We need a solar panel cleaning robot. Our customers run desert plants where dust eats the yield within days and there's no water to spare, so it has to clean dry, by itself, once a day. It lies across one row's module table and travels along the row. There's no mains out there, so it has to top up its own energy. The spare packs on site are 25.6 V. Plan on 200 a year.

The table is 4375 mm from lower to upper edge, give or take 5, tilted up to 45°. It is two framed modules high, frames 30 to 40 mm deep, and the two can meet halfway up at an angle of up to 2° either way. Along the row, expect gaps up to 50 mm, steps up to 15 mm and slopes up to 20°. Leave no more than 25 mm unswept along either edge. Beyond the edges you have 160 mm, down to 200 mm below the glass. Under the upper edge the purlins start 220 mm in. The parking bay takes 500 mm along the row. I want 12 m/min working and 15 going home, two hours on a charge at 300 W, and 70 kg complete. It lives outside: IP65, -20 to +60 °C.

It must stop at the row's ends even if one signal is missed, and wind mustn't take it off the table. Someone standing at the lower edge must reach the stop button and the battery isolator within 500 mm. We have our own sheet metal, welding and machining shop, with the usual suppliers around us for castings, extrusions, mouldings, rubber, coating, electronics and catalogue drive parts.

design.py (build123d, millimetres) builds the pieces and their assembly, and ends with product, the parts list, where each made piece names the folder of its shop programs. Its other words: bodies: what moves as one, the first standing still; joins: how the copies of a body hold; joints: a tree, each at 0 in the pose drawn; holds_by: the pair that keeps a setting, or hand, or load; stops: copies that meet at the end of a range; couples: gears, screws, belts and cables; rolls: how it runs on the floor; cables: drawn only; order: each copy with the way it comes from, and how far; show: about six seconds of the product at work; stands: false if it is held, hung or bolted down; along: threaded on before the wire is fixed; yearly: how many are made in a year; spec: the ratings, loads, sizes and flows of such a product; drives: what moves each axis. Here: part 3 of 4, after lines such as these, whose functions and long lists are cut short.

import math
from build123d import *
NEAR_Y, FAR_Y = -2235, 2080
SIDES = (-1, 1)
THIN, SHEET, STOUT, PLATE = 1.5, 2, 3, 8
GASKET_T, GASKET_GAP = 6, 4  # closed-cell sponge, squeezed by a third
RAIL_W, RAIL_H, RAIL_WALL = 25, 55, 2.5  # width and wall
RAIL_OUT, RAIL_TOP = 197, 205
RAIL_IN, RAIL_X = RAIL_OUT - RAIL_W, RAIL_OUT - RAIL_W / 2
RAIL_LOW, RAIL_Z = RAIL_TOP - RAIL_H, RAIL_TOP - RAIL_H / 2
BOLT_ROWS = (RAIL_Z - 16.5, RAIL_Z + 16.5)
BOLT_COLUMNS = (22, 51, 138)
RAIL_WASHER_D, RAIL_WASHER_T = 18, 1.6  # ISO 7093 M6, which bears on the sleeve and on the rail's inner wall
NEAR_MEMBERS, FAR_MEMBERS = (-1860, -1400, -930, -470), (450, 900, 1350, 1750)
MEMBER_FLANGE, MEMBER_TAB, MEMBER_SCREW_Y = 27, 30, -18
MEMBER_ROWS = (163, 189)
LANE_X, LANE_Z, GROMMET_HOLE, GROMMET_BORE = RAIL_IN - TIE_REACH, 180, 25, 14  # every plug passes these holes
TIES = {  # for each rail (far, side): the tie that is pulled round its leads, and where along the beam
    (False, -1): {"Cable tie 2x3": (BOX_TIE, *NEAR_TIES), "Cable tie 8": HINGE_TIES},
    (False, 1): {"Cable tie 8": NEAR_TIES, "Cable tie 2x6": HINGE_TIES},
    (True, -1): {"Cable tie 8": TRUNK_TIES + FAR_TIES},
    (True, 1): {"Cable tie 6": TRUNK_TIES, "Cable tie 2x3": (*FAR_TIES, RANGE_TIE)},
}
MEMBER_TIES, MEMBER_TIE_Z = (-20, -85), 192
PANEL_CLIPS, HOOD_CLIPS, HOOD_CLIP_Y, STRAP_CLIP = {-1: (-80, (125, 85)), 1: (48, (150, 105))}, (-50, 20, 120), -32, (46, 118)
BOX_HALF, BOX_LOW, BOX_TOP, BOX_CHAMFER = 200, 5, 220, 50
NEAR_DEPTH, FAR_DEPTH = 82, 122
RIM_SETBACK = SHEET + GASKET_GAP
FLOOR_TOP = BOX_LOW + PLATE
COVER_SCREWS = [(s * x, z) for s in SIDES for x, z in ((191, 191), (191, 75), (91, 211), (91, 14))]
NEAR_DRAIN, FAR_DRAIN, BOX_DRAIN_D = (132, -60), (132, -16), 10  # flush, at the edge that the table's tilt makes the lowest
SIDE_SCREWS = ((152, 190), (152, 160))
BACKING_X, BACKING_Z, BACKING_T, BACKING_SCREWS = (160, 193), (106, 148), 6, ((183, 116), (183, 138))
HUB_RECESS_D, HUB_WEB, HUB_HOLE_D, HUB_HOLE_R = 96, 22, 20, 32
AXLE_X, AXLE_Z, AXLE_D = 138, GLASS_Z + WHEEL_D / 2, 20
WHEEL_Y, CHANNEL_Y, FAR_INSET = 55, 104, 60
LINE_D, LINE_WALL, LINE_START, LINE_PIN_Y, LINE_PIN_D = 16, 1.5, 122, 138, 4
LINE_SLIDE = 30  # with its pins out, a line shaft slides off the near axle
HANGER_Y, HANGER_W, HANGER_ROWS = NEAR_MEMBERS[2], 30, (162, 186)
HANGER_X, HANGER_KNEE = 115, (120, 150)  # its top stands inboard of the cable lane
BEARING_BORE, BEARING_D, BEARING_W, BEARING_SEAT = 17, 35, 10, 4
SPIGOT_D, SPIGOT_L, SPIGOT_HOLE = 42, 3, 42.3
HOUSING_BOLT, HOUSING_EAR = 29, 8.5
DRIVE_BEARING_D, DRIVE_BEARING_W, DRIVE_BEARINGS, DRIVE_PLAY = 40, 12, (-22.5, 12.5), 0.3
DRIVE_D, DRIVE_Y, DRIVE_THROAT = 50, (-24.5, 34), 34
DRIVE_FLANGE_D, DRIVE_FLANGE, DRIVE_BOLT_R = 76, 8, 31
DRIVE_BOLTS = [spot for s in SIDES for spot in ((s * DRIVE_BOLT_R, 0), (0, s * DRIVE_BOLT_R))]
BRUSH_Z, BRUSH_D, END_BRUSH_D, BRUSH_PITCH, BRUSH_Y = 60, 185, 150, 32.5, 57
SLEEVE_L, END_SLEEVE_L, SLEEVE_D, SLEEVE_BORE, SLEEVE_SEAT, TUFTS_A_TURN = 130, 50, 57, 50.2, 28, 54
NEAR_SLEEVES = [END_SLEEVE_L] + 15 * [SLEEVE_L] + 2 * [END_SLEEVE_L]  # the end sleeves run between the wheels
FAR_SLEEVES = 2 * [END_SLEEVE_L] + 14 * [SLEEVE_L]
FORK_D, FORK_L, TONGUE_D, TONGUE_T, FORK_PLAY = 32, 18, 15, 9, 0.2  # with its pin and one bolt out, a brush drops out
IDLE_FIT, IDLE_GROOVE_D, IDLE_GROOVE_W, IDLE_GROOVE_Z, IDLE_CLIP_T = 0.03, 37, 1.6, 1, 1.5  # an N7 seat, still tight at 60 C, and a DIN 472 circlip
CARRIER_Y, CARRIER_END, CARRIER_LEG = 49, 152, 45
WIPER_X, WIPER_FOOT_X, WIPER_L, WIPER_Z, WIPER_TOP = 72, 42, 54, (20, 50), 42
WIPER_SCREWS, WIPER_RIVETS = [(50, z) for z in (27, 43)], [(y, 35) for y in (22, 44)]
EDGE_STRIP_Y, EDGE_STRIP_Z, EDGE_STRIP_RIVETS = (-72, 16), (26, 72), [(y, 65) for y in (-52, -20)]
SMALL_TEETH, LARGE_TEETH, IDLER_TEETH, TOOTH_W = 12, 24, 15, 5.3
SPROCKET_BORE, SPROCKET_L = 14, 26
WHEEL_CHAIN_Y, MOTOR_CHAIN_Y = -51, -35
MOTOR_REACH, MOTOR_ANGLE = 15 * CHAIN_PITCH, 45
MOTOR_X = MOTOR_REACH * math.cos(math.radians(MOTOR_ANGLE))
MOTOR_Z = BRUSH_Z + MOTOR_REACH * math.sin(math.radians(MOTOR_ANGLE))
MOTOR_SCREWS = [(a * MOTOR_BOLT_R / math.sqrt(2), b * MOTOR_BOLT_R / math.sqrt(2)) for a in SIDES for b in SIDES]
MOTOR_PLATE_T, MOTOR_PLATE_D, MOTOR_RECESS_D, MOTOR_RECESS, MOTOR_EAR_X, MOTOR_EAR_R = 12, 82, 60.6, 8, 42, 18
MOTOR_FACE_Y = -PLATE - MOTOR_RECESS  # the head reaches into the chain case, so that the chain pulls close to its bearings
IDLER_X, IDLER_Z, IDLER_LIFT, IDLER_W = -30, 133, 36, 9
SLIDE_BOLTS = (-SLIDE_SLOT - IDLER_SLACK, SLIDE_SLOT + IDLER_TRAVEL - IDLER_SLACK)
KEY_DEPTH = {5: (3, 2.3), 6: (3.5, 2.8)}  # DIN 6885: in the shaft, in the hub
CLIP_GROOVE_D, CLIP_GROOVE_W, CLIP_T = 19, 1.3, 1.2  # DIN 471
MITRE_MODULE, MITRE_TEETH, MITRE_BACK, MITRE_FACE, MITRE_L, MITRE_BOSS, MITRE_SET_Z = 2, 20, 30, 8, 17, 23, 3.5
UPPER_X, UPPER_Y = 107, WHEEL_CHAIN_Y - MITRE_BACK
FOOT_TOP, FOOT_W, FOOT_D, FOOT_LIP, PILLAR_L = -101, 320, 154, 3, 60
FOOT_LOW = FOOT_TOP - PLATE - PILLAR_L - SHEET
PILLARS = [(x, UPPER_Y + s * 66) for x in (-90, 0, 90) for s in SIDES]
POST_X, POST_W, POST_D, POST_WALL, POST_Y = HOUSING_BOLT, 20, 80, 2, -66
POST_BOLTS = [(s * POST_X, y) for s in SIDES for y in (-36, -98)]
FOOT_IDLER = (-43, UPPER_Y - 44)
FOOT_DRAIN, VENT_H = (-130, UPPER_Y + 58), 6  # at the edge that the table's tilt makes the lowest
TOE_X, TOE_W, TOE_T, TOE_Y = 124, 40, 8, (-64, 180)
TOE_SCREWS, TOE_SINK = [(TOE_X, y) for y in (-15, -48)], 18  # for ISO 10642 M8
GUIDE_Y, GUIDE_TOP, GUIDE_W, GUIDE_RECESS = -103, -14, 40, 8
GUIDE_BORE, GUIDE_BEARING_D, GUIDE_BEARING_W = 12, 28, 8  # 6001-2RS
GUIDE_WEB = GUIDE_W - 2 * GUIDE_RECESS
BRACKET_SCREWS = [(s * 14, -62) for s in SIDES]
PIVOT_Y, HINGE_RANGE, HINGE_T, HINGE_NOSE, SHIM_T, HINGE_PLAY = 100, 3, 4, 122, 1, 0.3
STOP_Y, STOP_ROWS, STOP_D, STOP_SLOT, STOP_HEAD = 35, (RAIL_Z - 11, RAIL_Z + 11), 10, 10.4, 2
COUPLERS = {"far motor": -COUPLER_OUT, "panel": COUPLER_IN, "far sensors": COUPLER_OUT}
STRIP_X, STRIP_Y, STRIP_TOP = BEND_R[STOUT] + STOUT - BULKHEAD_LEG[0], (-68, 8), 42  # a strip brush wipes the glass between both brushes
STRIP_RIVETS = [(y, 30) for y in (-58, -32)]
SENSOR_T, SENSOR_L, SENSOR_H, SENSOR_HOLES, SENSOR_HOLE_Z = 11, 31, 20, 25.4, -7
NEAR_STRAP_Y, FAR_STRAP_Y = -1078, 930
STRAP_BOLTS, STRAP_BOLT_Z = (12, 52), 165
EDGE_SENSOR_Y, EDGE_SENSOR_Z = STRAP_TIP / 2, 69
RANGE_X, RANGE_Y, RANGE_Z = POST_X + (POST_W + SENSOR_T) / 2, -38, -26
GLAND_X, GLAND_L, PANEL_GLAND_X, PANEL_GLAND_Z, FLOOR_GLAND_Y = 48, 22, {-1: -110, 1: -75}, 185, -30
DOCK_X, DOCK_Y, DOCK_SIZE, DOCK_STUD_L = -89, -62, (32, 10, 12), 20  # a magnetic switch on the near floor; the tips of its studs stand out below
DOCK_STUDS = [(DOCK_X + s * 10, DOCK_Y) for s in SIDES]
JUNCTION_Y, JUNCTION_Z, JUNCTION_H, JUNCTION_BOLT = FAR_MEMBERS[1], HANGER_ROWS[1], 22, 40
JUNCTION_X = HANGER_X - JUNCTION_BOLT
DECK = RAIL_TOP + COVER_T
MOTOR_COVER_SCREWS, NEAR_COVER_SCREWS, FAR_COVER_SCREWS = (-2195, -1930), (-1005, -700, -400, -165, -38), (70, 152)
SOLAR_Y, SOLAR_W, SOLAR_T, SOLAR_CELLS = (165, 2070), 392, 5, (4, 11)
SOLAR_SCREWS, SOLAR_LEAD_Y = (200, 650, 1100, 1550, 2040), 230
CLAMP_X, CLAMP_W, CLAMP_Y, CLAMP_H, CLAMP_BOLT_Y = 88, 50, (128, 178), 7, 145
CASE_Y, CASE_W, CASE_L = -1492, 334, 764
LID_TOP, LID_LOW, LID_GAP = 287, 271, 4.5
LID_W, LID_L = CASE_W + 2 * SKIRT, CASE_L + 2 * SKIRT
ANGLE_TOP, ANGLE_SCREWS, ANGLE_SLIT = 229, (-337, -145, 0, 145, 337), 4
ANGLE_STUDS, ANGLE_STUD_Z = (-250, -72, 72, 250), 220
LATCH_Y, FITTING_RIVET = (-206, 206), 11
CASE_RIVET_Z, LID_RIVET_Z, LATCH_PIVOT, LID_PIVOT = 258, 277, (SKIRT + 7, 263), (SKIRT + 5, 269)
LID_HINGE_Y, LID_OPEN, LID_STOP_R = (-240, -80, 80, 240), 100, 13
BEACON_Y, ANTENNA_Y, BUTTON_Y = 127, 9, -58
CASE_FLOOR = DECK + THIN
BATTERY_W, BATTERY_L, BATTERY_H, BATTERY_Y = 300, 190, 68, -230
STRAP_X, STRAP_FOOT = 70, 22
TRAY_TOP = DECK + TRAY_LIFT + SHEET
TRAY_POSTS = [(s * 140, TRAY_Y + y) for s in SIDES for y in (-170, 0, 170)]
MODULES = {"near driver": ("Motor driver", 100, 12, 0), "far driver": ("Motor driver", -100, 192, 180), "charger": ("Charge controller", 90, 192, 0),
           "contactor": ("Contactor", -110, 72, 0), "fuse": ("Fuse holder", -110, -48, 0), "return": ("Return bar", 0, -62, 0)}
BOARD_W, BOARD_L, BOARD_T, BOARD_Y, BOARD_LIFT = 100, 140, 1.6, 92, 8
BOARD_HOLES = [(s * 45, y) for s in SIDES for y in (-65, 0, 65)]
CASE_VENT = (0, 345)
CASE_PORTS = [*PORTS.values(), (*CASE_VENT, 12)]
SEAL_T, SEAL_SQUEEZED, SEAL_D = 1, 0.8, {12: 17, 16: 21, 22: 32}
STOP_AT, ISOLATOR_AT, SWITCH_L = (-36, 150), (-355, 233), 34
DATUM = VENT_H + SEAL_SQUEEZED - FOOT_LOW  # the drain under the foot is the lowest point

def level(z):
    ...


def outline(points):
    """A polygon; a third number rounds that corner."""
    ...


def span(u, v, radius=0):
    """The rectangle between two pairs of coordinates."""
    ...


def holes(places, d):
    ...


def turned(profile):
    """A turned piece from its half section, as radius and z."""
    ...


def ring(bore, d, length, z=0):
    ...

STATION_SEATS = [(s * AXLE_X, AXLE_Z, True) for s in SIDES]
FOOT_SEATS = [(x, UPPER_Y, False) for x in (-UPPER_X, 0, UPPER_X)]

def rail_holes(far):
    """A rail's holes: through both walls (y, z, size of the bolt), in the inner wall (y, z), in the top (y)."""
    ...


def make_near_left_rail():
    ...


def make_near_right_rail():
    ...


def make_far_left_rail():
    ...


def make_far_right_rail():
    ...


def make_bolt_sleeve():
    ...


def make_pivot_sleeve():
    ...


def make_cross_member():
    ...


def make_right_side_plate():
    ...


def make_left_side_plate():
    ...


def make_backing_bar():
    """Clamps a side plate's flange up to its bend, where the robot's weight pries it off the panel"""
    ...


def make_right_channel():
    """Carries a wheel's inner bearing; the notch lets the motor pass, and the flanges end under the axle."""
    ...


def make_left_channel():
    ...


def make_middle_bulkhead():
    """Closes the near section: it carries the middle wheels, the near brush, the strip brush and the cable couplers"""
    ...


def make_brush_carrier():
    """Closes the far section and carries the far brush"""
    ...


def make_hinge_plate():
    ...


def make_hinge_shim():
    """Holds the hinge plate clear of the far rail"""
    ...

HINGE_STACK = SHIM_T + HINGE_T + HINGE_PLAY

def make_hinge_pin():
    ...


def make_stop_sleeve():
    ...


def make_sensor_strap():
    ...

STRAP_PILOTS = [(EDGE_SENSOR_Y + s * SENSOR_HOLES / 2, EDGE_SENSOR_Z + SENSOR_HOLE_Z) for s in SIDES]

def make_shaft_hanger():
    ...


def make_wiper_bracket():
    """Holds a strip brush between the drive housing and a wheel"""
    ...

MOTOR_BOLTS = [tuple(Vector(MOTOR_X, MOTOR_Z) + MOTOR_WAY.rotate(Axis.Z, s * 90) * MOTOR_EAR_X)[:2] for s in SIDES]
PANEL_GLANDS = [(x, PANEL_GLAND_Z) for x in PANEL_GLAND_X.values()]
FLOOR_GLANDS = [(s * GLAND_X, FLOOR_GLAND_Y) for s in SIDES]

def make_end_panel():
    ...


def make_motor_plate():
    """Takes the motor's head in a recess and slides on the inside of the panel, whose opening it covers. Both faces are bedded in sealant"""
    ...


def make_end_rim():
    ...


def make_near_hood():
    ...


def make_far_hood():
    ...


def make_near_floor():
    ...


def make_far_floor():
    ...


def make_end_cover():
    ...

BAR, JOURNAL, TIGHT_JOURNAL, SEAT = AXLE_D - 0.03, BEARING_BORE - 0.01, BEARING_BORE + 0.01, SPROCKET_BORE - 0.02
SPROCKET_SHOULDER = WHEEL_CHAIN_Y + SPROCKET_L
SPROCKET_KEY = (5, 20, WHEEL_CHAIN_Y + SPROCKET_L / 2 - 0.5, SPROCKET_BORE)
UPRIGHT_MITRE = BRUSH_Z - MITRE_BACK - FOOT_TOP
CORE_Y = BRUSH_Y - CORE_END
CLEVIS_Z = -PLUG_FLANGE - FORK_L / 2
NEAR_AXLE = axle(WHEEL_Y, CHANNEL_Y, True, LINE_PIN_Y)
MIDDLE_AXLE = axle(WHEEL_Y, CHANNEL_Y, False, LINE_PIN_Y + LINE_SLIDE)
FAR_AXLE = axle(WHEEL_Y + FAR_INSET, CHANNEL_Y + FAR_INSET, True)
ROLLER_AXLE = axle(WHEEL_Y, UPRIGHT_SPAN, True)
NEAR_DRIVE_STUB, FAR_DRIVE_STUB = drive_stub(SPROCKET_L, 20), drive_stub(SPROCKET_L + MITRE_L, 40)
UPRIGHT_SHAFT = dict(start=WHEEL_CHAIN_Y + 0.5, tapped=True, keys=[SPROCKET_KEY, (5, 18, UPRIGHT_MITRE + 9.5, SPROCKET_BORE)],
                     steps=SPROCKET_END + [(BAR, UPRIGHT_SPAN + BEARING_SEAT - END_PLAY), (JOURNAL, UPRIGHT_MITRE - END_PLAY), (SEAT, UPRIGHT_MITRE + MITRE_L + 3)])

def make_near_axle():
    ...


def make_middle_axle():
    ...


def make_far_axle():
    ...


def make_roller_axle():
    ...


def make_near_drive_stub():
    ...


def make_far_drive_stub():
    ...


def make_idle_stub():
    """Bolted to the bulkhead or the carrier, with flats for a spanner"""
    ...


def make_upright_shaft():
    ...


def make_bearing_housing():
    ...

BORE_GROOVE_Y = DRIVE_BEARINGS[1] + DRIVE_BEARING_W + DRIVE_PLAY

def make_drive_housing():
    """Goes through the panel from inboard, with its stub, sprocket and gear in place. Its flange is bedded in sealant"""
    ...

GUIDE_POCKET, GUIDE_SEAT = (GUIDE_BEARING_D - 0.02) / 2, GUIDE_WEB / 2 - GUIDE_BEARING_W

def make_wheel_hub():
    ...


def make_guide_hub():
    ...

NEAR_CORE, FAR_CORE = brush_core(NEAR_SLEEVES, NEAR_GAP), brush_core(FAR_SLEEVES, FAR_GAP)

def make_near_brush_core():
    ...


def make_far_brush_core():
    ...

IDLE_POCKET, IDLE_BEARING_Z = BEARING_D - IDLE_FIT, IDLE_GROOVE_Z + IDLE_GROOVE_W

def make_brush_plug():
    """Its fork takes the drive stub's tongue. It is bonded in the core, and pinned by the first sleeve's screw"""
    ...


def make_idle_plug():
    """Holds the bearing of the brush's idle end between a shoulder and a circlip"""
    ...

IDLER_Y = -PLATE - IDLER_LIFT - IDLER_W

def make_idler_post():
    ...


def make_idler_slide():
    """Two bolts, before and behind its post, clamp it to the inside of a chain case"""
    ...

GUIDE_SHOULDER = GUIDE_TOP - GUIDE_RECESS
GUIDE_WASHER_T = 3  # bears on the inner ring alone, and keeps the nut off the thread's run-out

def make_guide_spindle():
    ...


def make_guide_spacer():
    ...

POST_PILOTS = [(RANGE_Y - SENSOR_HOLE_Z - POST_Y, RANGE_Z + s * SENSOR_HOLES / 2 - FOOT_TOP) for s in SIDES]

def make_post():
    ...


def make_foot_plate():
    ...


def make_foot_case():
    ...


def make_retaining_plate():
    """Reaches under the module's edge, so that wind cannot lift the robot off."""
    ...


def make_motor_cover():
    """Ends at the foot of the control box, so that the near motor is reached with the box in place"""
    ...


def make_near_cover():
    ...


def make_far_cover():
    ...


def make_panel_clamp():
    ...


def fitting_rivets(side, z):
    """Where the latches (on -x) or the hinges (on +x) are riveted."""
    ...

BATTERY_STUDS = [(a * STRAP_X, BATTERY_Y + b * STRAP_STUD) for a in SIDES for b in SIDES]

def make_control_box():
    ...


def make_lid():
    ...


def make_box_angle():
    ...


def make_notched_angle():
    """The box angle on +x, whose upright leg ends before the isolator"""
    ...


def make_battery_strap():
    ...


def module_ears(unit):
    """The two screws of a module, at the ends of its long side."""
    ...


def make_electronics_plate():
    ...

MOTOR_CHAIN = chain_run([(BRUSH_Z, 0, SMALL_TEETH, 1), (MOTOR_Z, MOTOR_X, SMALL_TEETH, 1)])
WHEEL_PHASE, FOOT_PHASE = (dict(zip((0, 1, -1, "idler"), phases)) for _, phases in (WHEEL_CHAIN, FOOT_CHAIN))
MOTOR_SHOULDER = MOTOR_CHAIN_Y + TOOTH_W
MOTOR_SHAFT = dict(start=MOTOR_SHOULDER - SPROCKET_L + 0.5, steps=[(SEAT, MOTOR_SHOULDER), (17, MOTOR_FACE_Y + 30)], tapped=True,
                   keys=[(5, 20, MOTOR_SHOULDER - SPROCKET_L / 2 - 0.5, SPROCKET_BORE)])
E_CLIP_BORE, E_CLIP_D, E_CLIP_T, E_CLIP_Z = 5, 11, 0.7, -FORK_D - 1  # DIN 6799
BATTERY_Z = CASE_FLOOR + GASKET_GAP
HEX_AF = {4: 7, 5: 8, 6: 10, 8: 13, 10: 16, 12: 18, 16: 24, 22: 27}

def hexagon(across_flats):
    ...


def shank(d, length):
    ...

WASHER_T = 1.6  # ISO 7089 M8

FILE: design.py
def tapping_screw(d, length):
    head, high = 1.9 * d, 0.83 * d
    with BuildPart() as piece:
        revolve(Plane.XZ * outline([(0, -length), (0.1 * d, -length), (d / 2, 0.8 * d - length), (d / 2, 0), (head / 2, 0), (head / 2, 0.58 * high),
                                    (0.33 * head, high), (0, high)]), Axis.Z)
        with BuildSketch(level(high)):
            Rectangle(d, d / 4)
            Rectangle(d / 4, d)
        extrude(amount=-high / 2, mode=Mode.SUBTRACT)
    return piece.part


def set_screw(d, length):
    with BuildPart() as piece:
        revolve(Plane.XZ * outline(shank(d, length) + [(0, 0)]), Axis.Z)
        extrude(hexagon(d / 2), -0.6 * d, mode=Mode.SUBTRACT)
    return piece.part


def nut(d, high, collar=0):
    with BuildPart() as piece:
        extrude(hexagon(HEX_AF[d]), high)
        if collar:
            extrude(level(high) * holes([(0, 0)], 0.9 * HEX_AF[d]), collar)
        Hole(d / 2)
    return piece.part


def bearing_outer(inside, d, width):
    return turned([(inside / 2, 0), (d / 2 - 0.3, 0), (d / 2, 0.3), (d / 2, width - 0.3), (d / 2 - 0.3, width), (inside / 2, width)])


def rivet(grip):
    return turned([(0, 1.8), (1.8, 1.2), (2.6, 0), (1.5, 0), (1.5, -grip), (2.6, -grip), (1.8, -grip - 1.2), (0, -grip - 1.8)])


def stud(d, length):
    return turned([(0, 0), (d / 2, 0), (d / 2, length - 0.5), (d / 2 - 0.5, length), (0, length)])


def spring_pin(d, length):
    with BuildPart() as piece:
        add(ring(0.6 * d, d + 0.02, length, -length / 2))
        extrude(span((0, d), (-0.2, 0.2)), length, both=True, mode=Mode.SUBTRACT)
    return piece.part


def make_split_gland():
    """Its body lets an M8 plug through, and its slit seal goes round the lead afterwards."""
    with BuildPart() as piece:
        revolve(Plane.XZ * outline([(5.5, -8), (8, -8), (8, 5.5), (10, 5.5), (10, GLAND_L - 5), (7.5, GLAND_L), (2, GLAND_L), (2, GLAND_L - 8), (5.5, GLAND_L - 8)]), Axis.Z)
        extrude(hexagon(19) - holes([(0, 0)], 15), 3.5)
    return piece.part


def vent():
    with BuildPart() as piece:
        extrude(holes([(0, 0)], 12), -8)
        extrude(hexagon(16), VENT_H)
    return piece.part


def make_box_drain():
    """A sintered plug with a hexagon socket, which lets water out and the case breathe."""
    with BuildPart() as piece:
        extrude(holes([(0, 0)], BOX_DRAIN_D), -PLATE)
        extrude(hexagon(5), -4, mode=Mode.SUBTRACT)
    return piece.part


def make_pillar():
    with BuildPart() as piece:
        extrude(hexagon(8), PILLAR_L)
        extrude(holes([(0, 0)], 5), -7)
        extrude(level(PILLAR_L) * holes([(0, 0)], 5), -11, mode=Mode.SUBTRACT)
    return piece.part


# ---------------------------------------------------------------- where each copy goes, in the order of assembly

PLACES, BODIES, JOINS, GROUPS = {}, {"near frame": []}, [], []
RUN = Pos(0, 0, DATUM)
TURN, FLIP = Rot(0, 0, 180), Rot(180, 0, 0)
NEAR, MIDDLE, FAR = RUN * Pos(0, NEAR_Y, 0), RUN * TURN, RUN * Pos(0, FAR_Y, 0) * TURN
X, Y, Z = Vector(1, 0, 0), Vector(0, 1, 0), Vector(0, 0, 1)
HERE = Location()


def at(point, axis, x=None):
    return Location(Plane(origin=point, x_dir=x, z_dir=axis))


def on_axis(x, z, phase=0):
    """A shaft's place in a station: its z runs inboard and its keyway looks up."""
    return at((x, 0, z), Y, Z) * Rot(0, 0, phase)


def point(frame, *xyz):
    return [round(v, 3) for v in (frame * Pos(*xyz)).position]


def way(frame, vector):
    return [round(v, 4) for v in (frame * Pos(vector)).position - frame.position]


class Bench:
    """What is built in one place: each call adds copies and the step that puts them in."""

    def __init__(self, name, frame, body):
        self.name, self.frame, self.body, self.steps = name, frame, body, []

    def copy(self, piece, place=HERE, body=None):
        PLACES.setdefault(piece, []).append(self.frame * place)
        name = f"{piece}-{len(PLACES[piece])}"
        BODIES.setdefault(body or self.body, []).append(name)
        return name

    def step(self, names, *moves, **words):
        """moves lead from the copy's place outward."""
        if len(moves) == 1:
            words.update({"from": way(self.frame, moves[0].normalized()), "travel": round(moves[0].length, 1)})
        elif moves:
            words["path"] = [way(self.frame, move) for move in moves]
        self.steps.append({"put": names, **words})
        return names

    def put(self, piece, place=HERE, *moves, body=None, **words):
        return self.step([self.copy(piece, place, body)], *moves, **words)[0]

    def drive(self, piece, places, travel, body=None):
        """Screws, nuts and the like, which come in along their own z."""
        by_way = {}
        for place in places:
            by_way.setdefault(tuple(way(place, Z)), []).append(self.copy(piece, place, body))
        return [name for axis, names in by_way.items() for name in self.step(names, Vector(axis) * travel)]

    def aside(self, name, place=HERE, body=None):
        GROUPS.append(name)
        return Bench(f"{name} {GROUPS.count(name)}", self.frame * place, body or self.body)

    def fit(self, group, *moves):
        self.steps.append({"group": group.name, "steps": group.steps})
        self.step(["@" + group.name], *moves)


def join(how, a, *others):
    JOINS.extend([a, b, how] for b in others)


def hand(frame, x):
    return "left" if point(frame, x, 0, 0)[0] < 0 else "right"


def seat_place(x, z, upright, y=-PLATE, axis=-Y):
    return at((x, y, z), axis, Z if upright else X)


def bearing(bench, size, place, outer_body, inner_body, *moves):
    """Gives the outer and the inner ring."""
    return bench.step([bench.copy(f"Bearing {size} outer", place, outer_body), bench.copy(f"Bearing {size} inner", place, inner_body)], *moves)


def bearing_unit(bench, place, turning, plate, *moves, seal=False):
    """A housing with its sealed bearing, screwed to a plate. On a chain case it takes a lip seal too, and its flange is bedded in sealant"""
    unit = bench.aside("bearing unit", place)
    housing = unit.put("Bearing housing")
    outer, _ = bearing(unit, 6003, Pos(0, 0, BEARING_SEAT), None, turning, -20 * Z)
    join("press", housing, outer, *([unit.put("Lip seal", Pos(0, 0, -SPIGOT_L), -10 * Z)] if seal else []))
    bench.fit(unit, *(moves or [Vector(way(place, Z)) * 30]))
    bench.drive("Screw M6x16" if plate == PLATE else "Screw M6x12", [place * Pos(s * HOUSING_BOLT, 0, -plate) * FLIP for s in SIDES], 20)


def shaft_key(bench, place, spec, *more, body=None):
    width, length, z, d = spec
    return bench.put(f"Key {width}x{length}", place * Pos(d / 2 - KEY_DEPTH[width][0], 0, z), Vector(way(place, X)) * 4, *more, body=body)


def wheel_set(bench, piece, spec, place, body, *moves):
    """An axle with its wheel, slid into its bearings; gives the axle and the tyre."""
    group, middle = bench.aside("wheel set", place, body), spec["keys"][0][2]
    axle_copy = group.put(piece)
    clip = group.put("Circlip", Pos(0, 0, middle - HUB_WEB / 2 - CLIP_T - 0.05), -110 * Z)
    shaft_key(group, HERE, spec["keys"][0])
    wheel = group.aside("wheel", Pos(0, 0, middle))
    hub = wheel.put("Wheel hub")
    tread = wheel.put("Wheel tyre", HERE, 80 * Z)
    join("overmould", tread, hub)
    group.fit(wheel, 180 * Z)
    join("snap", axle_copy, clip, group.put("Circlip", Pos(0, 0, middle + HUB_WEB / 2 + 0.05), 130 * Z))
    bench.fit(group, *moves)
    return axle_copy, tread


def end_screw(bench, place, z, body, into):
    """It only clamps endwise, since the key drives."""
    bench.drive("End washer", [place * Pos(0, 0, z) * FLIP], 20, body)
    join("glue", into, *bench.drive("Screw M5x12", [place * Pos(0, 0, z - 2) * FLIP], 20, body))  # thread lock, which a hex key undoes


def keyed_on(bench, piece, place, z, spec, body, shaft_copy, on_motor=False):
    """A sprocket with its key and end screw, from the free end of its shaft: hub first, behind a distance ring, or teeth first on a motor."""
    out = Vector(way(place, -Z))
    if not on_motor:
        bench.put("Distance ring", place * Pos(0, 0, SPROCKET_SHOULDER), 80 * out, body=body)
    shaft_key(bench, place, spec, 80 * out, body=body)
    name = bench.put(piece, place * Pos(0, 0, z) * (Pos(0, 0, SPROCKET_L) * FLIP if on_motor else HERE), 80 * out, body=body)
    end_screw(bench, place, z, body, shaft_copy)
    return name


def idler(bench, place, phase, body):
    """An idler on its slide; place is on the outside of the plate, with x the way that tightens the chain. Gives the sprocket."""
    slide = bench.aside("idler slide", place)
    join("weld", slide.put("Idler slide"), slide.put("Idler post", HERE, -20 * Z))  # TIG fillet all round
    out = Vector(way(place, -Z))
    bench.fit(slide, 100 * out)
    for piece, under_it in (("Washer M8", 0), ("Bolt M8x20", WASHER_T)):
        bench.drive(piece, [place * Pos(along, 0, -2 * PLATE - under_it) * FLIP for along in SLIDE_BOLTS], 110)
    seat = place * Pos(0, 0, IDLER_Y) * Rot(0, 0, phase)
    wheel, _ = bench.step([bench.copy("Idler sprocket", seat, body), bench.copy("Idler ring", seat)], 90 * out)
    bench.drive("Lock nut M10", [seat * FLIP], 80)
    return wheel


def panel_switch(bench, place, wall, pieces, *moves):
    """A switch through a wall, with its seal outside and its nut inside."""
    out = Vector(way(place, Z))
    bench.put("Panel seal 22", place, 10 * out)
    bench.step([bench.copy(piece, place * Pos(0, 0, SEAL_SQUEEZED)) for piece in pieces], 50 * out)
    bench.put("Switch nut", place * Pos(0, 0, -wall) * FLIP, -45 * out, *moves)


def seal_corners(bench, shell, piece, w, l, floor):
    for k, (a, b) in enumerate(((1, 1), (-1, 1), (-1, -1), (1, -1))):
        join("glue", shell, bench.put(piece, Pos(a * w / 2, b * l / 2, floor) * Rot(0, 0, 90 * k), in_place="poured"))


def bolt_through(bench, spots, outside, inside, piece="Screw M6x40", sides=SIDES):
    """Bolts across a rail at (y, z), with their heads at x = outside. At x = inside the lock nuts bear on a flange, or on the rail through a washer."""
    bench.drive(piece, [at((s * outside, y, z), s * X) for s in sides for y, z in spots], 50)
    if inside == RAIL_IN:
        bench.drive("Rail washer", [at((s * inside, y, z), -s * X) for s in sides for y, z in spots], 16)
        inside -= RAIL_WASHER_T
    bench.drive("Lock nut M6", [at((s * inside, y, z), -s * X, Y) for s in sides for y, z in spots], 16)


def column(*ys):
    return [(y, z) for y in ys for z in BOLT_ROWS]


def wheel_channels(bench, turning, inset, outside, piece, *moves):
    """Both channels of a station."""
    for s in SIDES:
        group = bench.aside("wheel channel", Pos(0, inset, 0))
        group.put("Right channel" if s > 0 else "Left channel")
        bearing_unit(group, seat_place(s * AXLE_X, AXLE_Z, True, CHANNEL_Y, Y), turning[s], STOUT)
        bench.fit(group, *moves)
    bolt_through(bench, column(BOLT_COLUMNS[2] + inset), outside, RAIL_IN - STOUT, piece)


def view(bench, frame):
    """The same bench, in another frame."""
    other = Bench(bench.name, frame, bench.body)
    other.steps = bench.steps
    return other


MOTOR_SEAT = on_axis(MOTOR_X, MOTOR_Z, -MOTOR_ANGLE)  # its y is the way that tightens the chain
RAILS = {}  # the copies that take the cable ties

def section(end, frame, depth, inset):
    """What both sections share: end box, motor, wheels and rails. Gives the bench and the copies that joints name."""
    bench, far, title = Bench(f"{end} section", frame, f"{end} frame"), end == "far", end.title()
    wheels = {s: f"{end} {hand(frame, s)} wheel" + "s" * (not far) for s in SIDES}
    made = dict(wheels=wheels)

    # The box is welded in TIG stitches, and seam sealer closes it between them
    panel = bench.put("End panel")
    floor = bench.put(f"{title} floor", HERE, -50 * Y)
    rim = bench.put("End rim", Pos(0, RIM_SETBACK - depth, 0), -50 * Y)
    join("weld", floor, panel, rim)
    hood_copy = bench.put(f"{title} hood", HERE, -130 * Y)
    join("weld", hood_copy, panel, rim, floor)
    for x, rows in (PANEL_CLIPS.values() if far else [PANEL_CLIPS[-1]]):
        join("glue", panel, *bench.drive("Cable clip", [at((x, -PLATE, z), -Y, Z) for z in rows], 130))
    for x in HOOD_CLIPS[:2] if far else HOOD_CLIPS:
        join("glue", hood_copy, bench.put("Cable clip", at((x, HOOD_CLIP_Y, BOX_TOP - SHEET), -Z, X), -25 * Z, -110 * Y))

    # Bearings, side plates, motor and wiper
    for s, seat in zip(SIDES, STATION_SEATS):
        bearing_unit(bench, seat_place(*seat), wheels[s], PLATE, 5 * -Y, 8 * Z, -130 * Y, seal=True)
    for piece in ("Left side plate", "Right side plate"):
        bench.put(piece, HERE, 30 * Y)
    bench.drive("Screw M6x12", [at((s * x, STOUT, z), Y) for s in SIDES for x, z in SIDE_SCREWS], 20)
    for place in (Pos(0, STOUT, 0), Pos(0, STOUT + BACKING_T, 0) * TURN):
        bench.put("Backing bar", place, 30 * Y)
    bench.drive("Screw M6x16", [at((s * x, STOUT + BACKING_T, z), Y) for s in SIDES for x, z in BACKING_SCREWS], 20)
    motor = on_axis(MOTOR_X, MOTOR_Z, MOTOR_CHAIN[1][1])
    bench.put("Motor plate", MOTOR_SEAT * Pos(0, 0, -PLATE), -5 * Y, -15 * Z, -130 * Y)
    for piece, under_it in (("Washer M8", 0), ("Bolt M8x25", WASHER_T)):
        bench.drive(piece, [at((x, -PLATE - MOTOR_PLATE_T - under_it, z), -Y) for x, z in MOTOR_BOLTS], 120)
    made["motor"] = bench.step([bench.copy("Motor case", MOTOR_SEAT * Pos(0, 0, MOTOR_FACE_Y)), bench.copy("Motor shaft", motor, f"{end} motor")], 160 * Y)
    bench.drive("Screw M5x12", [MOTOR_SEAT * Pos(x, y, -PLATE - MOTOR_PLATE_T) * FLIP for x, y in MOTOR_SCREWS], 120)
    wiper = bench.aside("wiper")
    wiper.put("Wiper bracket")
    wiper.put("Wiper", HERE, 10 * X)
    wiper.drive("Rivet 3x4", [at((WIPER_X + 1, y, z), X) for y, z in WIPER_RIVETS], 10)
    bench.fit(wiper, 40 * Y)
    bench.drive("Screw M5x10", [at((x, STOUT, z), Y) for x, z in WIPER_SCREWS], 20)
    bench.drive("Split gland", [at((x, 0, z), Y) for x, z in PANEL_GLANDS], 20)
    join("glue", floor, *bench.drive("Box drain", [Pos(*(FAR_DRAIN if far else NEAR_DRAIN), BOX_LOW) * FLIP], 20))  # set flush with thread lock
    if far:
        for x, y in FLOOR_GLANDS:
            bench.put("Split gland", Pos(x, y, FLOOR_TOP), 18 * Z, -100 * Y)
    else:
        bench.put("Dock switch", Pos(DOCK_X, DOCK_Y, FLOOR_TOP), 35 * Z, -40 * Y)
        for piece, under_it in (("Bonded seal M4", 0), ("Lock nut M4", SEAL_T)):
            bench.drive(piece, [Pos(x, y, BOX_LOW - under_it) * FLIP for x, y in DOCK_STUDS], 20)
        panel_switch(bench, at((BOX_HALF, *STOP_AT), X), SHEET, ("Stop button", "Stop mushroom"), -70 * Y)

    # Wheels, rails and the channels that hold the axles' inner ends
    axles = {s: on_axis(s * AXLE_X, AXLE_Z, WHEEL_PHASE[s]) for s in SIDES}
    sets = {s: wheel_set(bench, f"{title} axle", FAR_AXLE if far else NEAR_AXLE, axles[s], wheels[s], 240 * Y) for s in SIDES}
    made.update(axles=axles, tyres={s: sets[s][1] for s in SIDES})
    run = view(bench, RUN)
    for s in SIDES:
        beam = run.aside("rail", Pos(s * RAIL_X, 0, RAIL_Z))
        RAILS[far, s] = beam.put(f"{title} {hand(RUN, s)} rail")
        for piece, size in (("Bolt sleeve", 6), ("Pivot sleeve", 10)):
            beam.drive(piece, [at((-s * RAIL_W / 2, y, z), -s * X) for y, z, bolt in rail_holes(far)[0] if bolt == size], 30)
        run.fit(beam, 80 * Z)
    bolt_through(bench, column(*BOLT_COLUMNS[:2]), BOX_HALF, RAIL_IN)
    if far:
        bolt_through(bench, column(BOLT_COLUMNS[2]), BOX_HALF, RAIL_IN)
    wheel_channels(bench, wheels, inset, RAIL_OUT if far else BOX_HALF, "Screw M6x40", 150 * Y, -220 * Z)

    # Sprockets and idler
    made["motor sprocket"] = keyed_on(bench, "Small sprocket", motor, MOTOR_SHOULDER - SPROCKET_L, MOTOR_SHAFT["keys"][0], f"{end} motor", made["motor"][1], on_motor=True)
    made["sprockets"] = {s: keyed_on(bench, "Wheel sprocket", axles[s], WHEEL_CHAIN_Y, SPROCKET_KEY, wheels[s], sets[s][0]) for s in SIDES}
    made["idler"] = idler(bench, on_axis(IDLER_X, IDLER_Z), WHEEL_PHASE["idler"], f"{end} idler")
    return bench, made


SPINDLE = on_axis(0, BRUSH_Z, 90)  # the tongue stands upright, as it does to let a brush out


def brush_drive(bench, end, spec):
    """The drive housing, built up on the bench and put through the panel, and both chains. Gives the copies that joints name."""
    brush, made = f"{end} brush", {}
    unit = bench.aside("drive unit", SPINDLE)
    housing = unit.put("Drive housing")
    spindle = unit.aside("drive stub", body=brush)
    stub = spindle.put(f"{end.title()} drive stub")
    for s, y in zip(SIDES, DRIVE_BEARINGS):
        join("press", stub, bearing(spindle, 6203, Pos(0, 0, y), bench.body, brush, s * 70 * Z)[1])
    unit.fit(spindle, 110 * Z)
    join("snap", housing, unit.put("Bore circlip", Pos(0, 0, BORE_GROOVE_Y + 0.05), 40 * Z))
    join("press", housing, unit.put("Drive seal", Pos(0, 0, DRIVE_Y[1]) * FLIP, 40 * Z))
    shaft_key(unit, HERE, spec["keys"][0], -60 * Z, body=brush)
    made["brush sprocket"] = unit.put("Brush sprocket", Pos(0, 0, WHEEL_CHAIN_Y), -60 * Z, body=brush)
    if end == "far":
        made["mitre"] = unit.put("Mitre gear", Pos(0, 0, WHEEL_CHAIN_Y) * FLIP, -40 * Z, body=brush)
    end_screw(unit, HERE, spec["start"] - 0.5, brush, stub)
    bench.fit(unit, 90 * Y, -200 * Z)
    bench.drive("Screw M6x16", [SPINDLE * Pos(x, y, DRIVE_FLANGE) for x, y in DRIVE_BOLTS], 40)
    # Each chain is laid on open and closed by a connecting link
    for name, y in (("Motor chain", MOTOR_CHAIN_Y), ("Wheel chain", WHEEL_CHAIN_Y)):
        made[name.lower()] = bench.put(name, on_axis(0, 0) * Pos(0, 0, y + TOOTH_W / 2), in_place="wound")
    return made


def brush_roller(bench, end, core_spec, sleeves, web_y):
    """A brush goes in last, from below: its fork over the tongue, its idle stub along the web that begins at web_y."""
    brush, length, middles = f"{end} brush", core_spec[2], core_spec[4]
    roller = bench.aside("brush", SPINDLE * Pos(0, 0, CORE_Y), brush)
    core = roller.put(f"{end.title()} brush core")
    idle_end = roller.aside("idle plug", Pos(0, 0, length) * FLIP)
    idle_plug = idle_end.put("Idle plug")
    join("press", idle_plug, bearing(idle_end, 6003, Pos(0, 0, IDLE_BEARING_Z), brush, bench.body, -20 * Z)[0])
    join("snap", idle_plug, idle_end.put("Idle circlip", Pos(0, 0, IDLE_GROOVE_Z + 0.05), -20 * Z))
    roller.fit(idle_end, 40 * Z)
    join("glue", core, idle_plug, roller.put("Brush plug", HERE, -50 * Z))
    for sleeve_l, z in zip(sleeves, middles):
        roller.put("Brush sleeve" if sleeve_l == SLEEVE_L else "End sleeve", Pos(0, 0, z), (length - z + SLEEVE_L) * Z)
    roller.drive("Tapping screw 4.2x13", [at((SLEEVE_SEAT, 0, z), X) for z in middles], 90)
    roller.put("Idle stub", Pos(0, 0, web_y - CORE_Y) * FLIP, 30 * Z, body=bench.body)
    bench.fit(roller, -220 * Z)
    pin = SPINDLE * at((FORK_D / 2, 0, CORE_Y + CLEVIS_Z), X, Y)
    join("snap", *bench.drive("Clevis pin", [pin], 38, brush), bench.put("E-clip", pin * Pos(0, 0, E_CLIP_Z + 0.025), Vector(way(pin, -X)) * 20, body=brush))
    for piece, under_it in (("Washer M8", 0), ("Bolt M8x20", WASHER_T)):
        bench.drive(piece, [at((0, web_y + STOUT + under_it, BRUSH_Z), Y)], 20)


def cross_member(bench, y, crossed=True):
    """crossed: leads pass through it."""
    group = bench.aside("cross member", Pos(0, y, 0))
    member = group.put("Cross member")
    if crossed:
        join("snap", member, *group.drive("Grommet", [at((s * LANE_X, 0, LANE_Z), Y) for s in SIDES], 10))
    if y == JUNCTION_Y:
        group.put("Sensor junction", Pos(JUNCTION_X, 0, JUNCTION_Z), 30 * Y)
        group.drive("Screw M5x16", [at((JUNCTION_X + s * JUNCTION_BOLT, 4, JUNCTION_Z), Y) for s in SIDES], 20)
        group.drive("Lock nut M5", [at((JUNCTION_X + s * JUNCTION_BOLT, -SHEET, JUNCTION_Z), -Y) for s in SIDES], 30)
        join("snap", member, *group.drive("Cable tie 3", [at((x, 0, MEMBER_TIE_Z), Y, X) for x in MEMBER_TIES], 10))
    bench.fit(group, 80 * Z)
    bench.drive("Tapping screw 4.2x9.5", [at((s * (RAIL_IN - SHEET), y + MEMBER_SCREW_Y, z), -s * X) for s in SIDES for z in MEMBER_ROWS], 15)


def edge_sensors(bench, y):
    for s in SIDES:
        group = bench.aside("edge sensor", Pos(s * (RAIL_OUT + STOUT / 2), y, 0))
        strap = group.put("Sensor strap", Pos(-STOUT / 2, 0, 0))
        join("glue", strap, *group.drive("Cable clip", [at((-s * STOUT / 2, *STRAP_CLIP), -s * X, Z)], 10))
        group.put("Edge sensor", Pos(s * (STOUT + SENSOR_T) / 2, EDGE_SENSOR_Y, EDGE_SENSOR_Z), s * 20 * X)
        group.drive("Tapping screw 2.9x16", [at((s * (STOUT / 2 + SENSOR_T), *spot), s * X) for spot in STRAP_PILOTS], 25)
        bench.fit(group, s * 30 * X)
    bolt_through(bench, [(y + dy, STRAP_BOLT_Z) for dy in STRAP_BOLTS], BOX_HALF, RAIL_IN)


def tie_leads(bench, far):
    """The ties are pushed into the rails and pulled tight on the leads before the covers go on."""
    for s in SIDES:
        for piece, stations in TIES[far, s].items():
            join("snap", RAILS[far, s], *bench.drive(piece, [at((s * RAIL_IN, y, LANE_Z), -s * X, Y) for y in stations], 10))


def close_box(bench, depth):
    bench.put("End gasket", Pos(0, SHEET + GASKET_T - depth, 0), -20 * Y)
    bench.drive("Cover spacer", [at((x, RIM_SETBACK - depth, z), -Y) for x, z in COVER_SCREWS], 20)
    bench.put("End cover", Pos(0, -depth, 0), -20 * Y)
    bench.drive("Screw M5x12", [at((x, -depth, z), -Y) for x, z in COVER_SCREWS], 20)


# The near section, with the line shafts and the middle wheels
near, NEAR_DRIVE = section("near", NEAR, NEAR_DEPTH, 0)
NEAR_DRIVE |= brush_drive(near, "near", NEAR_DRIVE_STUB)
main, middle = view(near, RUN), view(near, MIDDLE)
for member_y in NEAR_MEMBERS:
    cross_member(main, member_y, member_y != NEAR_MEMBERS[1])
LINES = {}
for side in SIDES:
    hanger = main.aside("hanger", Pos(side * AXLE_X, HANGER_Y, 0))
    join("snap", hanger.put("Shaft hanger", HERE if side > 0 else Pos(0, STOUT, 0) * TURN), *hanger.drive("Clip bush", [at((0, STOUT, AXLE_Z), -Y)], -10))
    main.fit(hanger, 20 * Y, -200 * Z)
    main.drive("Screw M5x12", [at((side * HANGER_X, HANGER_Y + STOUT, z), Y) for z in HANGER_ROWS], 20)
    main.drive("Lock nut M5", [at((side * HANGER_X, HANGER_Y - SHEET, z), -Y) for z in HANGER_ROWS], 30)
    line_place, line_body = NEAR_DRIVE["axles"][side], NEAR_DRIVE["wheels"][side]
    LINES[side] = near.put("Line shaft", line_place * Pos(0, 0, LINE_START), 2150 * Y, body=line_body)
    join("press", LINES[side], *near.drive("Spring pin 4x16", [line_place * at((0, 0, LINE_PIN_Y), -X)], 60, line_body))

HINGE_OUT = RAIL_OUT + SHIM_T + HINGE_T
HINGE_PLATES = []
for side in SIDES:
    main.put("Hinge shim", Pos(side * (RAIL_OUT + SHIM_T / 2) - SHIM_T / 2, 0, 0), side * 20 * X)
    cheek = main.aside("hinge plate")
    HINGE_PLATES.append(cheek.put("Hinge plate", Pos(side * (HINGE_OUT - HINGE_T / 2) - HINGE_T / 2, 0, 0)))
    join("press", HINGE_PLATES[-1], *cheek.drive("Bush", [at((side * (RAIL_OUT + SHIM_T), PIVOT_Y, RAIL_Z), side * X)], -10))
    main.fit(cheek, side * 20 * X)
MIDDLE_WHEELS = {s: NEAR_DRIVE["wheels"][-s] for s in SIDES}
wheel_channels(middle, MIDDLE_WHEELS, 0, HINGE_OUT, "Screw M6x45", -200 * Y)
for side in SIDES:
    line_place = on_axis(side * AXLE_X, AXLE_Z, -WHEEL_PHASE[-side])
    wheel_set(middle, "Middle axle", MIDDLE_AXLE, line_place, MIDDLE_WHEELS[side], -200 * Y)
    join("press", LINES[-side], *middle.drive("Spring pin 4x16", [line_place * at((0, 0, LINE_PIN_Y + LINE_SLIDE), -X)], 60, MIDDLE_WHEELS[side]))
bulkhead = middle.aside("bulkhead")
bulkhead.put("Middle bulkhead")
for side, seat in zip(SIDES, STATION_SEATS):
    bearing_unit(bulkhead, seat_place(*seat), MIDDLE_WHEELS[side], STOUT)
bulkhead.drive("Cable coupler", [at((-x, -PLATE, LANE_Z), -Y) for x in COUPLERS.values()], 30)
bulkhead.drive("Thin nut M16", [at((-x, STOUT - PLATE, LANE_Z), Y) for x in COUPLERS.values()], 30)
bulkhead.put("Discharge strip", HERE, 10 * X)
bulkhead.drive("Rivet 3x4", [at((STRIP_X + 1, y, z), X) for y, z in STRIP_RIVETS], 10)
middle.fit(bulkhead, -200 * Y)
bolt_through(middle, column(*BOLT_COLUMNS[:2]), HINGE_OUT, RAIL_IN - STOUT, "Screw M6x45")
brush_roller(near, "near", NEAR_CORE, NEAR_SLEEVES, PLATE - STOUT - NEAR_Y)
near.put("Edge strip", HERE, 20 * X)
near.drive("Sealed rivet", [at((BOX_HALF + 1, y, z), X) for y, z in EDGE_STRIP_RIVETS], 10)
edge_sensors(main, NEAR_STRAP_Y)
close_box(near, NEAR_DEPTH)
tie_leads(main, False)

# The lower guide roller
guide = near.aside("lower guide", Pos(0, GUIDE_Y, 0))
guide.put("Guide spindle")
guide_wheel = guide.aside("guide wheel", Pos(0, 0, GUIDE_TOP - GUIDE_W / 2), "lower roller")
guide_hub = guide_wheel.put("Guide hub")
join("overmould", guide_wheel.put("Guide tyre", HERE, 50 * Z), guide_hub)
for side in SIDES:
    seat_z = Pos(0, 0, side * (GUIDE_SEAT + GUIDE_BEARING_W / 2) - GUIDE_BEARING_W / 2)
    join("press", guide_hub, bearing(guide_wheel, 6001, seat_z, None, "near frame", side * 30 * Z)[0])
    if side < 0:
        guide_wheel.put("Guide spacer", HERE, 30 * Z, body="near frame")
guide.fit(guide_wheel, -70 * Z)
for guide_piece, under_it in (("Guide washer", 0), ("Lock nut M10", GUIDE_WASHER_T)):
    guide.drive(guide_piece, [Pos(0, 0, GUIDE_SHOULDER - GUIDE_WEB - under_it) * FLIP], 40)
near.put("Guide bracket", HERE, -20 * Z)
near.drive("Screw M6x12", [Pos(x, y, BOX_LOW - STOUT) * FLIP for x, y in BRACKET_SCREWS], 20)
near.fit(guide, -60 * Z)
near.drive("Lock nut M10", [Pos(0, GUIDE_Y, BOX_LOW)], 30)

# The far section, with the foot that drives the upper guide rollers
far, FAR_DRIVE = section("far", FAR, FAR_DEPTH, FAR_INSET)
upper = view(far, RUN)
for member_y in FAR_MEMBERS:
    cross_member(upper, member_y)
upper.put("Brush carrier", HERE, -160 * Y)
bolt_through(upper, column(BOLT_COLUMNS[2]), RAIL_OUT, RAIL_IN - STOUT)
edge_sensors(upper, FAR_STRAP_Y)

FOOT_BODIES = [f"{hand(FAR, x)} upper roller" if x else "upright shaft" for x, _, _ in FOOT_SEATS]
FOOT_AXES = [at((x, y, FOOT_TOP), Z, -Y) * Rot(0, 0, FOOT_PHASE[x // UPPER_X]) for x, y, _ in FOOT_SEATS]
for (x, y, _), turning_body in zip(FOOT_SEATS, FOOT_BODIES):
    bearing_unit(far, at((x, y, FLOOR_TOP), Z, X), turning_body, PLATE, 12 * Z, -70 * Y, seal=True)

foot = far.aside("foot")
foot_plate = foot.put("Foot plate", Pos(0, 0, FOOT_TOP))
foot.put("Retaining plate", Pos(0, 0, FOOT_TOP), 20 * Z)
foot.drive("Sunk screw M8x16", [Pos(x, y, FOOT_TOP + TOE_T) for x, y in TOE_SCREWS], 20)
FOOT_IDLER_COPY = idler(foot, at((*FOOT_IDLER, FOOT_TOP), Z, X), FOOT_PHASE["idler"] - 90, "foot idler")
FOOT_SPROCKETS, UPPER_TYRES = [], []
for (x, y, _), turning_body, axis_place in zip(FOOT_SEATS, FOOT_BODIES, FOOT_AXES):
    bearing_unit(foot, at((x, y, FOOT_TOP - PLATE), -Z, X), turning_body, PLATE, seal=True)
    if x:
        foot_shaft, upper_tyre = wheel_set(foot, "Roller axle", ROLLER_AXLE, axis_place, turning_body, 70 * Z)
        UPPER_TYRES.append(upper_tyre)
    else:
        foot_shaft = foot.put("Upright shaft", axis_place, 200 * Z, body=turning_body)
    FOOT_SPROCKETS.append(keyed_on(foot, "Wheel sprocket" if x else "Small sprocket", axis_place, WHEEL_CHAIN_Y, SPROCKET_KEY, turning_body, foot_shaft))
for side in SIDES:
    post = foot.aside("post")
    post.put("Post", Pos(side * POST_X, POST_Y, FOOT_TOP))
    post.put("Distance sensor", at((side * RANGE_X, RANGE_Y, RANGE_Z), -Y, X), side * 20 * X)
    post.drive("Tapping screw 2.9x16", [at((side * (RANGE_X + SENSOR_T / 2), POST_Y + y, FOOT_TOP + z), side * X) for y, z in POST_PILOTS], 25)
    foot.fit(post, 6 * Z, 120 * Y)
far.fit(foot, -80 * Z)
for post_piece, under_it in (("Bonded seal M6", 0), ("Cap screw M6x130", SEAL_T)):
    far.drive(post_piece, [Pos(x, y, FOOT_TOP - PLATE - under_it) * FLIP for x, y in POST_BOLTS], 140)
shaft_key(far, FOOT_AXES[1], UPRIGHT_SHAFT["keys"][1], -60 * Y, body="upright shaft")
UPRIGHT_MITRE_COPY = far.put("Mitre gear", FOOT_AXES[1] * Pos(0, 0, UPRIGHT_MITRE), 22 * Z, -70 * Y, body="upright shaft")
FAR_DRIVE |= brush_drive(far, "far", FAR_DRIVE_STUB)
far.drive("Set screw M4x6", [FOOT_AXES[1] * at((0, SEAT / 2 + 6, UPRIGHT_MITRE + MITRE_SET_Z), Y)], 10, "upright shaft")  # sets the backlash
# The foot chain is laid on open and closed by a connecting link
FOOT_CHAIN_COPY = far.put("Foot chain", at((0, UPPER_Y, FOOT_TOP + WHEEL_CHAIN_Y + TOOTH_W / 2), Z, -Y), in_place="wound")
far.drive("Pillar", [Pos(x, y, FOOT_TOP - PLATE) * FLIP for x, y in PILLARS], 60)
join("glue", foot_plate, far.put("Foot gasket", Pos(0, 0, FOOT_TOP - PLATE), -70 * Z))
sump = far.aside("foot case", Pos(0, UPPER_Y, FOOT_LOW))
seal_corners(sump, sump.put("Foot case"), "Foot sealant", FOOT_W - 2 * SHEET, FOOT_D - 2 * SHEET, SHEET)
drain = Pos(FOOT_DRAIN[0], FOOT_DRAIN[1] - UPPER_Y, 0)
sump.drive("Panel seal 12", [drain * FLIP], 20)
sump.drive("Drain", [drain * Pos(0, 0, -SEAL_SQUEEZED) * FLIP], 20)
sump.drive("Thin nut M12", [drain * Pos(0, 0, SHEET)], 70)
far.fit(sump, -70 * Z)
far.drive("Screw M5x10", [Pos(x, y, FOOT_LOW) * FLIP for x, y in PILLARS], 20)
brush_roller(far, "far", FAR_CORE, FAR_SLEEVES, FAR_Y - CARRIER_Y - STOUT)
close_box(far, FAR_DEPTH)
tie_leads(upper, True)

upper.put("Charging panel", Pos(0, 0, RAIL_TOP), 40 * Z)
upper.drive("Tapping screw 4.2x13", [Pos(s * RAIL_X, y, RAIL_TOP + SOLAR_T) for s in SIDES for y in SOLAR_SCREWS], 20)
far_cover = upper.aside("far cover")
far_cover.put("Far cover", Pos(0, 0, RAIL_TOP))
far_cover.drive("Panel clamp", [Pos(s * CLAMP_X, CLAMP_BOLT_Y, DECK) for s in SIDES], 20)
far_cover.drive("Screw M5x16", [Pos(s * CLAMP_X, CLAMP_BOLT_Y, DECK + CLAMP_H) for s in SIDES], 20)
far_cover.drive("Lock nut M5", [Pos(s * CLAMP_X, CLAMP_BOLT_Y, RAIL_TOP) * FLIP for s in SIDES], 20)
upper.fit(far_cover, 40 * Z)
upper.drive("Tapping screw 4.2x13", [Pos(s * RAIL_X, y, DECK) for s in SIDES for y in FAR_COVER_SCREWS], 20)

# Both sections are joined at the hinge
main.fit(far, 200 * Y)
hinge = view(main, RUN)
hinge.body = "far frame"
hinge.drive("Hinge pin", [at((s * RAIL_OUT, PIVOT_Y, RAIL_Z), s * X) for s in SIDES], 60)
hinge.drive("Lock nut M10", [at((s * (RAIL_IN - STOUT), PIVOT_Y, RAIL_Z), -s * X, Z) for s in SIDES], 20)
STOP_SLEEVES = hinge.drive("Stop sleeve", [at((s * RAIL_OUT, STOP_Y, z), s * X) for s in SIDES for z in STOP_ROWS], 20)
bolt_through(hinge, [(STOP_Y, z) for z in STOP_ROWS], RAIL_OUT + HINGE_STACK + STOP_HEAD, RAIL_IN, "Screw M6x45")
main.put("Motor cover", Pos(0, 0, RAIL_TOP), 40 * Z)
main.put("Near cover", Pos(0, 0, RAIL_TOP), 40 * Z)
main.drive("Tapping screw 4.2x13", [Pos(s * RAIL_X, y, DECK) for s in SIDES for y in MOTOR_COVER_SCREWS + NEAR_COVER_SCREWS], 20)

# The control box is wired on the bench
case = main.aside("control box", Pos(0, CASE_Y, 0))
case_shell = case.put("Control box")
seal_corners(case, case_shell, "Box sealant", CASE_W - 2 * THIN, CASE_L - 2 * THIN, CASE_FLOOR)
join("press", case_shell, *case.drive("Standoff M4x8", [Pos(x, y, DECK) for x, y in TRAY_POSTS], -20),
     *case.drive("Stud M4x12", [Pos(x, y, DECK) for x, y in BATTERY_STUDS], -20))
for side in SIDES:
    angle = case.aside("box angle", HERE if side > 0 else TURN)
    join("press", angle.put("Notched angle" if side > 0 else "Box angle"), *angle.drive("Stud M4x12", [at((CASE_W / 2 + SHEET, y, ANGLE_STUD_Z), -X) for y in ANGLE_STUDS], -40))
    case.fit(angle, side * 30 * X)
for stud_piece, under_it in (("Bonded seal M4", THIN), ("Lock nut M4", THIN + SEAL_T)):
    case.drive(stud_piece, [at((s * (CASE_W / 2 - under_it), y, ANGLE_STUD_Z), -s * X) for s in SIDES for y in ANGLE_STUDS], 15)
for size in (12, 16):
    spots = [(x, y) for x, y, d in CASE_PORTS if d == size]
    case.drive(f"Panel seal {size}", [Pos(x, y, DECK) * FLIP for x, y in spots], 20)
    for spot in spots:
        case.drive("Vent" if spot == CASE_VENT else f"Socket M{size}", [Pos(*spot, DECK - SEAL_SQUEEZED) * FLIP], 20)
    case.drive(f"Thin nut M{size}", [Pos(x, y, CASE_FLOOR) for x, y in spots], 70)
panel_switch(case, at((CASE_W / 2, *ISOLATOR_AT), X, Z), THIN, ("Isolator", "Isolator knob"))
tray = case.aside("electronics")
tray_plate = tray.put("Electronics plate", Pos(0, 0, TRAY_TOP))
BOARD_Z = TRAY_TOP - SHEET + BOARD_LIFT
join("press", tray_plate, *tray.drive("Standoff M3x8", [Pos(x, BOARD_Y + y, TRAY_TOP - SHEET) for x, y in BOARD_HOLES], -20))
for unit_piece, x, y, turn in MODULES.values():
    tray.put(unit_piece, Pos(x, y, TRAY_TOP) * Rot(0, 0, turn), 50 * Z)
    tray.drive("Tapping screw 4.2x9.5", [Pos(x + a, y + b, TRAY_TOP + 3) for a, b in module_ears(unit_piece)], 50)
tray.put("Controller board", Pos(0, BOARD_Y, BOARD_Z), 50 * Z)
tray.drive("Screw M3x6", [Pos(x, BOARD_Y + y, BOARD_Z + BOARD_T) for x, y in BOARD_HOLES], 50)
case.fit(tray, 70 * Z)
case.drive("Screw M4x8", [Pos(x, y, TRAY_TOP) for x, y in TRAY_POSTS], 70)
join("glue", case_shell, *case.drive("Battery pad", [Pos(s * STRAP_X, BATTERY_Y, CASE_FLOOR) for s in SIDES], 70))
case.put("Battery", Pos(0, BATTERY_Y, BATTERY_Z), 70 * Z)
case.drive("Battery strap", [Pos(s * STRAP_X, BATTERY_Y, CASE_FLOOR) for s in SIDES], 70)
case.drive("Lock nut M4", [Pos(x, y, CASE_FLOOR + SHEET) for x, y in BATTERY_STUDS], 70)

lid = case.aside("lid", body="lid")
join("glue", lid.put("Lid"), lid.put("Lid gasket", Pos(0, 0, LID_TOP - THIN), -30 * Z))
for lid_piece, y, size in (("Beacon", BEACON_Y, 16), ("Antenna", ANTENNA_Y, 12), ("Start button", BUTTON_Y, 16)):
    lid.put(f"Panel seal {size}", Pos(0, y, LID_TOP), 10 * Z)
    lid.put(lid_piece, Pos(0, y, LID_TOP + SEAL_SQUEEZED), 30 * Z)
    lid.drive(f"Thin nut M{size}", [Pos(0, y, LID_TOP - THIN) * FLIP], 30)
LATCH_PLACES = [Pos(-CASE_W / 2, y, 0) * TURN for y in LATCH_Y]
for latch_place in LATCH_PLACES:
    lid.put("Latch keeper", latch_place, -20 * X)
for leaf_place in (Pos(CASE_W / 2, y, 0) for y in LID_HINGE_Y):
    lid.step([lid.copy("Lid leaf", leaf_place), lid.copy("Box leaf", leaf_place, "near frame")], 20 * X)
lid.drive("Rivet 3x3", [at((s * (LID_W / 2 + THIN), y, z), s * X) for s in SIDES for y, z in fitting_rivets(s, LID_RIVET_Z)], 10)
case.fit(lid, 60 * Z)
for k, latch_place in enumerate(LATCH_PLACES):
    case.step([case.copy("Latch base", latch_place), case.copy("Latch lever", latch_place, f"latch {k + 1}")], -30 * X)
case.drive("Sealed rivet", [at((s * (CASE_W / 2 + THIN), y, z), s * X) for s in SIDES for y, z in fitting_rivets(s, CASE_RIVET_Z)], 10)
main.fit(case, 60 * Z)
main.drive("Tapping screw 4.2x13", [Pos(s * RAIL_X, CASE_Y + y, DECK + SHEET) for s in SIDES for y in ANGLE_SCREWS], 110)


# ---------------------------------------------------------------- assembly

def copies(piece, shape):
    return [place * shape for place in PLACES[piece]]


if __name__ == "__main__":
    assembly = Compound(children=[
        *copies("Near left rail", make_near_left_rail()),  # Near left rail
        *copies("Near right rail", make_near_right_rail()),  # Near right rail

        *copies("Far left rail", make_far_left_rail()),  # Far left rail
        *copies("Far right rail", make_far_right_rail()),  # Far right rail
        *copies("Post", make_post()),  # Post
        *copies("Panel clamp", make_panel_clamp()),  # Panel clamp
        *copies("Cross member", make_cross_member()),  # Cross member
        *copies("Left side plate", make_left_side_plate()),  # Left side plate
        *copies("Right side plate", make_right_side_plate()),  # Right side plate
        *copies("Backing bar", make_backing_bar()),  # Backing bar
        *copies("Left channel", make_left_channel()),  # Left channel
        *copies("Right channel", make_right_channel()),  # Right channel
        *copies("Middle bulkhead", make_middle_bulkhead()),  # Middle bulkhead
        *copies("Brush carrier", make_brush_carrier()),  # Brush carrier
        *copies("Sensor strap", make_sensor_strap()),  # Sensor strap
        *copies("Shaft hanger", make_shaft_hanger()),  # Shaft hanger
        *copies("Wiper bracket", make_wiper_bracket()),  # Wiper bracket
        *copies("Foot plate", make_foot_plate()),  # Foot plate
        *copies("End panel", make_end_panel()),  # End panel
        *copies("Motor plate", make_motor_plate()),  # Motor plate
        *copies("End rim", make_end_rim()),  # End rim
        *copies("Near hood", make_near_hood()),  # Near hood
        *copies("Far hood", make_far_hood()),  # Far hood
        *copies("Near floor", make_near_floor()),  # Near floor
        *copies("Far floor", make_far_floor()),  # Far floor
        *copies("End cover", make_end_cover()),  # End cover
        *copies("Foot case", make_foot_case()),  # Foot case
        *copies("Control box", make_control_box()),  # Control box
        *copies("Lid", make_lid()),  # Lid
        *copies("Motor cover", make_motor_cover()),  # Motor cover
        *copies("Near cover", make_near_cover()),  # Near cover
        *copies("Far cover", make_far_cover()),  # Far cover
        *copies("Box angle", make_box_angle()),  # Box angle
        *copies("Notched angle", make_notched_angle()),  # Notched angle
        *copies("Hinge shim", make_hinge_shim()),  # Hinge shim
        *copies("Electronics plate", make_electronics_plate()),  # Electronics plate
        *copies("Battery strap", make_battery_strap()),  # Battery strap
        *copies("Hinge plate", make_hinge_plate()),  # Hinge plate
        *copies("Retaining plate", make_retaining_plate()),  # Retaining plate
        *copies("Bearing housing", make_bearing_housing()),  # Bearing housing
        *copies("Drive housing", make_drive_housing()),  # Drive housing
        *copies("Brush plug", make_brush_plug()),  # Brush plug
        *copies("Idle plug", make_idle_plug()),  # Idle plug
        *copies("Near brush core", make_near_brush_core()),  # Near brush core
        *copies("Far brush core", make_far_brush_core()),  # Far brush core
        *copies("Idler slide", make_idler_slide()),  # Idler slide
        *copies("Idler post", make_idler_post()),  # Idler post
        *copies("Guide spacer", make_guide_spacer()),  # Guide spacer
        *copies("Bolt sleeve", make_bolt_sleeve()),  # Bolt sleeve
        *copies("Pivot sleeve", make_pivot_sleeve()),  # Pivot sleeve
        *copies("Wheel hub", make_wheel_hub()),  # Wheel hub
        *copies("Guide hub", make_guide_hub()),  # Guide hub
        *copies("Near axle", make_near_axle()),  # Near axle
        *copies("Middle axle", make_middle_axle()),  # Middle axle
        *copies("Far axle", make_far_axle()),  # Far axle
        *copies("Roller axle", make_roller_axle()),  # Roller axle
        *copies("Upright shaft", make_upright_shaft()),  # Upright shaft
        *copies("Near drive stub", make_near_drive_stub()),  # Near drive stub
        *copies("Far drive stub", make_far_drive_stub()),  # Far drive stub
        *copies("Idle stub", make_idle_stub()),  # Idle stub
        *copies("Guide spindle", make_guide_spindle()),  # Guide spindle
        *copies("Hinge pin", make_hinge_pin()),  # Hinge pin
        *copies("Stop sleeve", make_stop_sleeve()),  # Stop sleeve
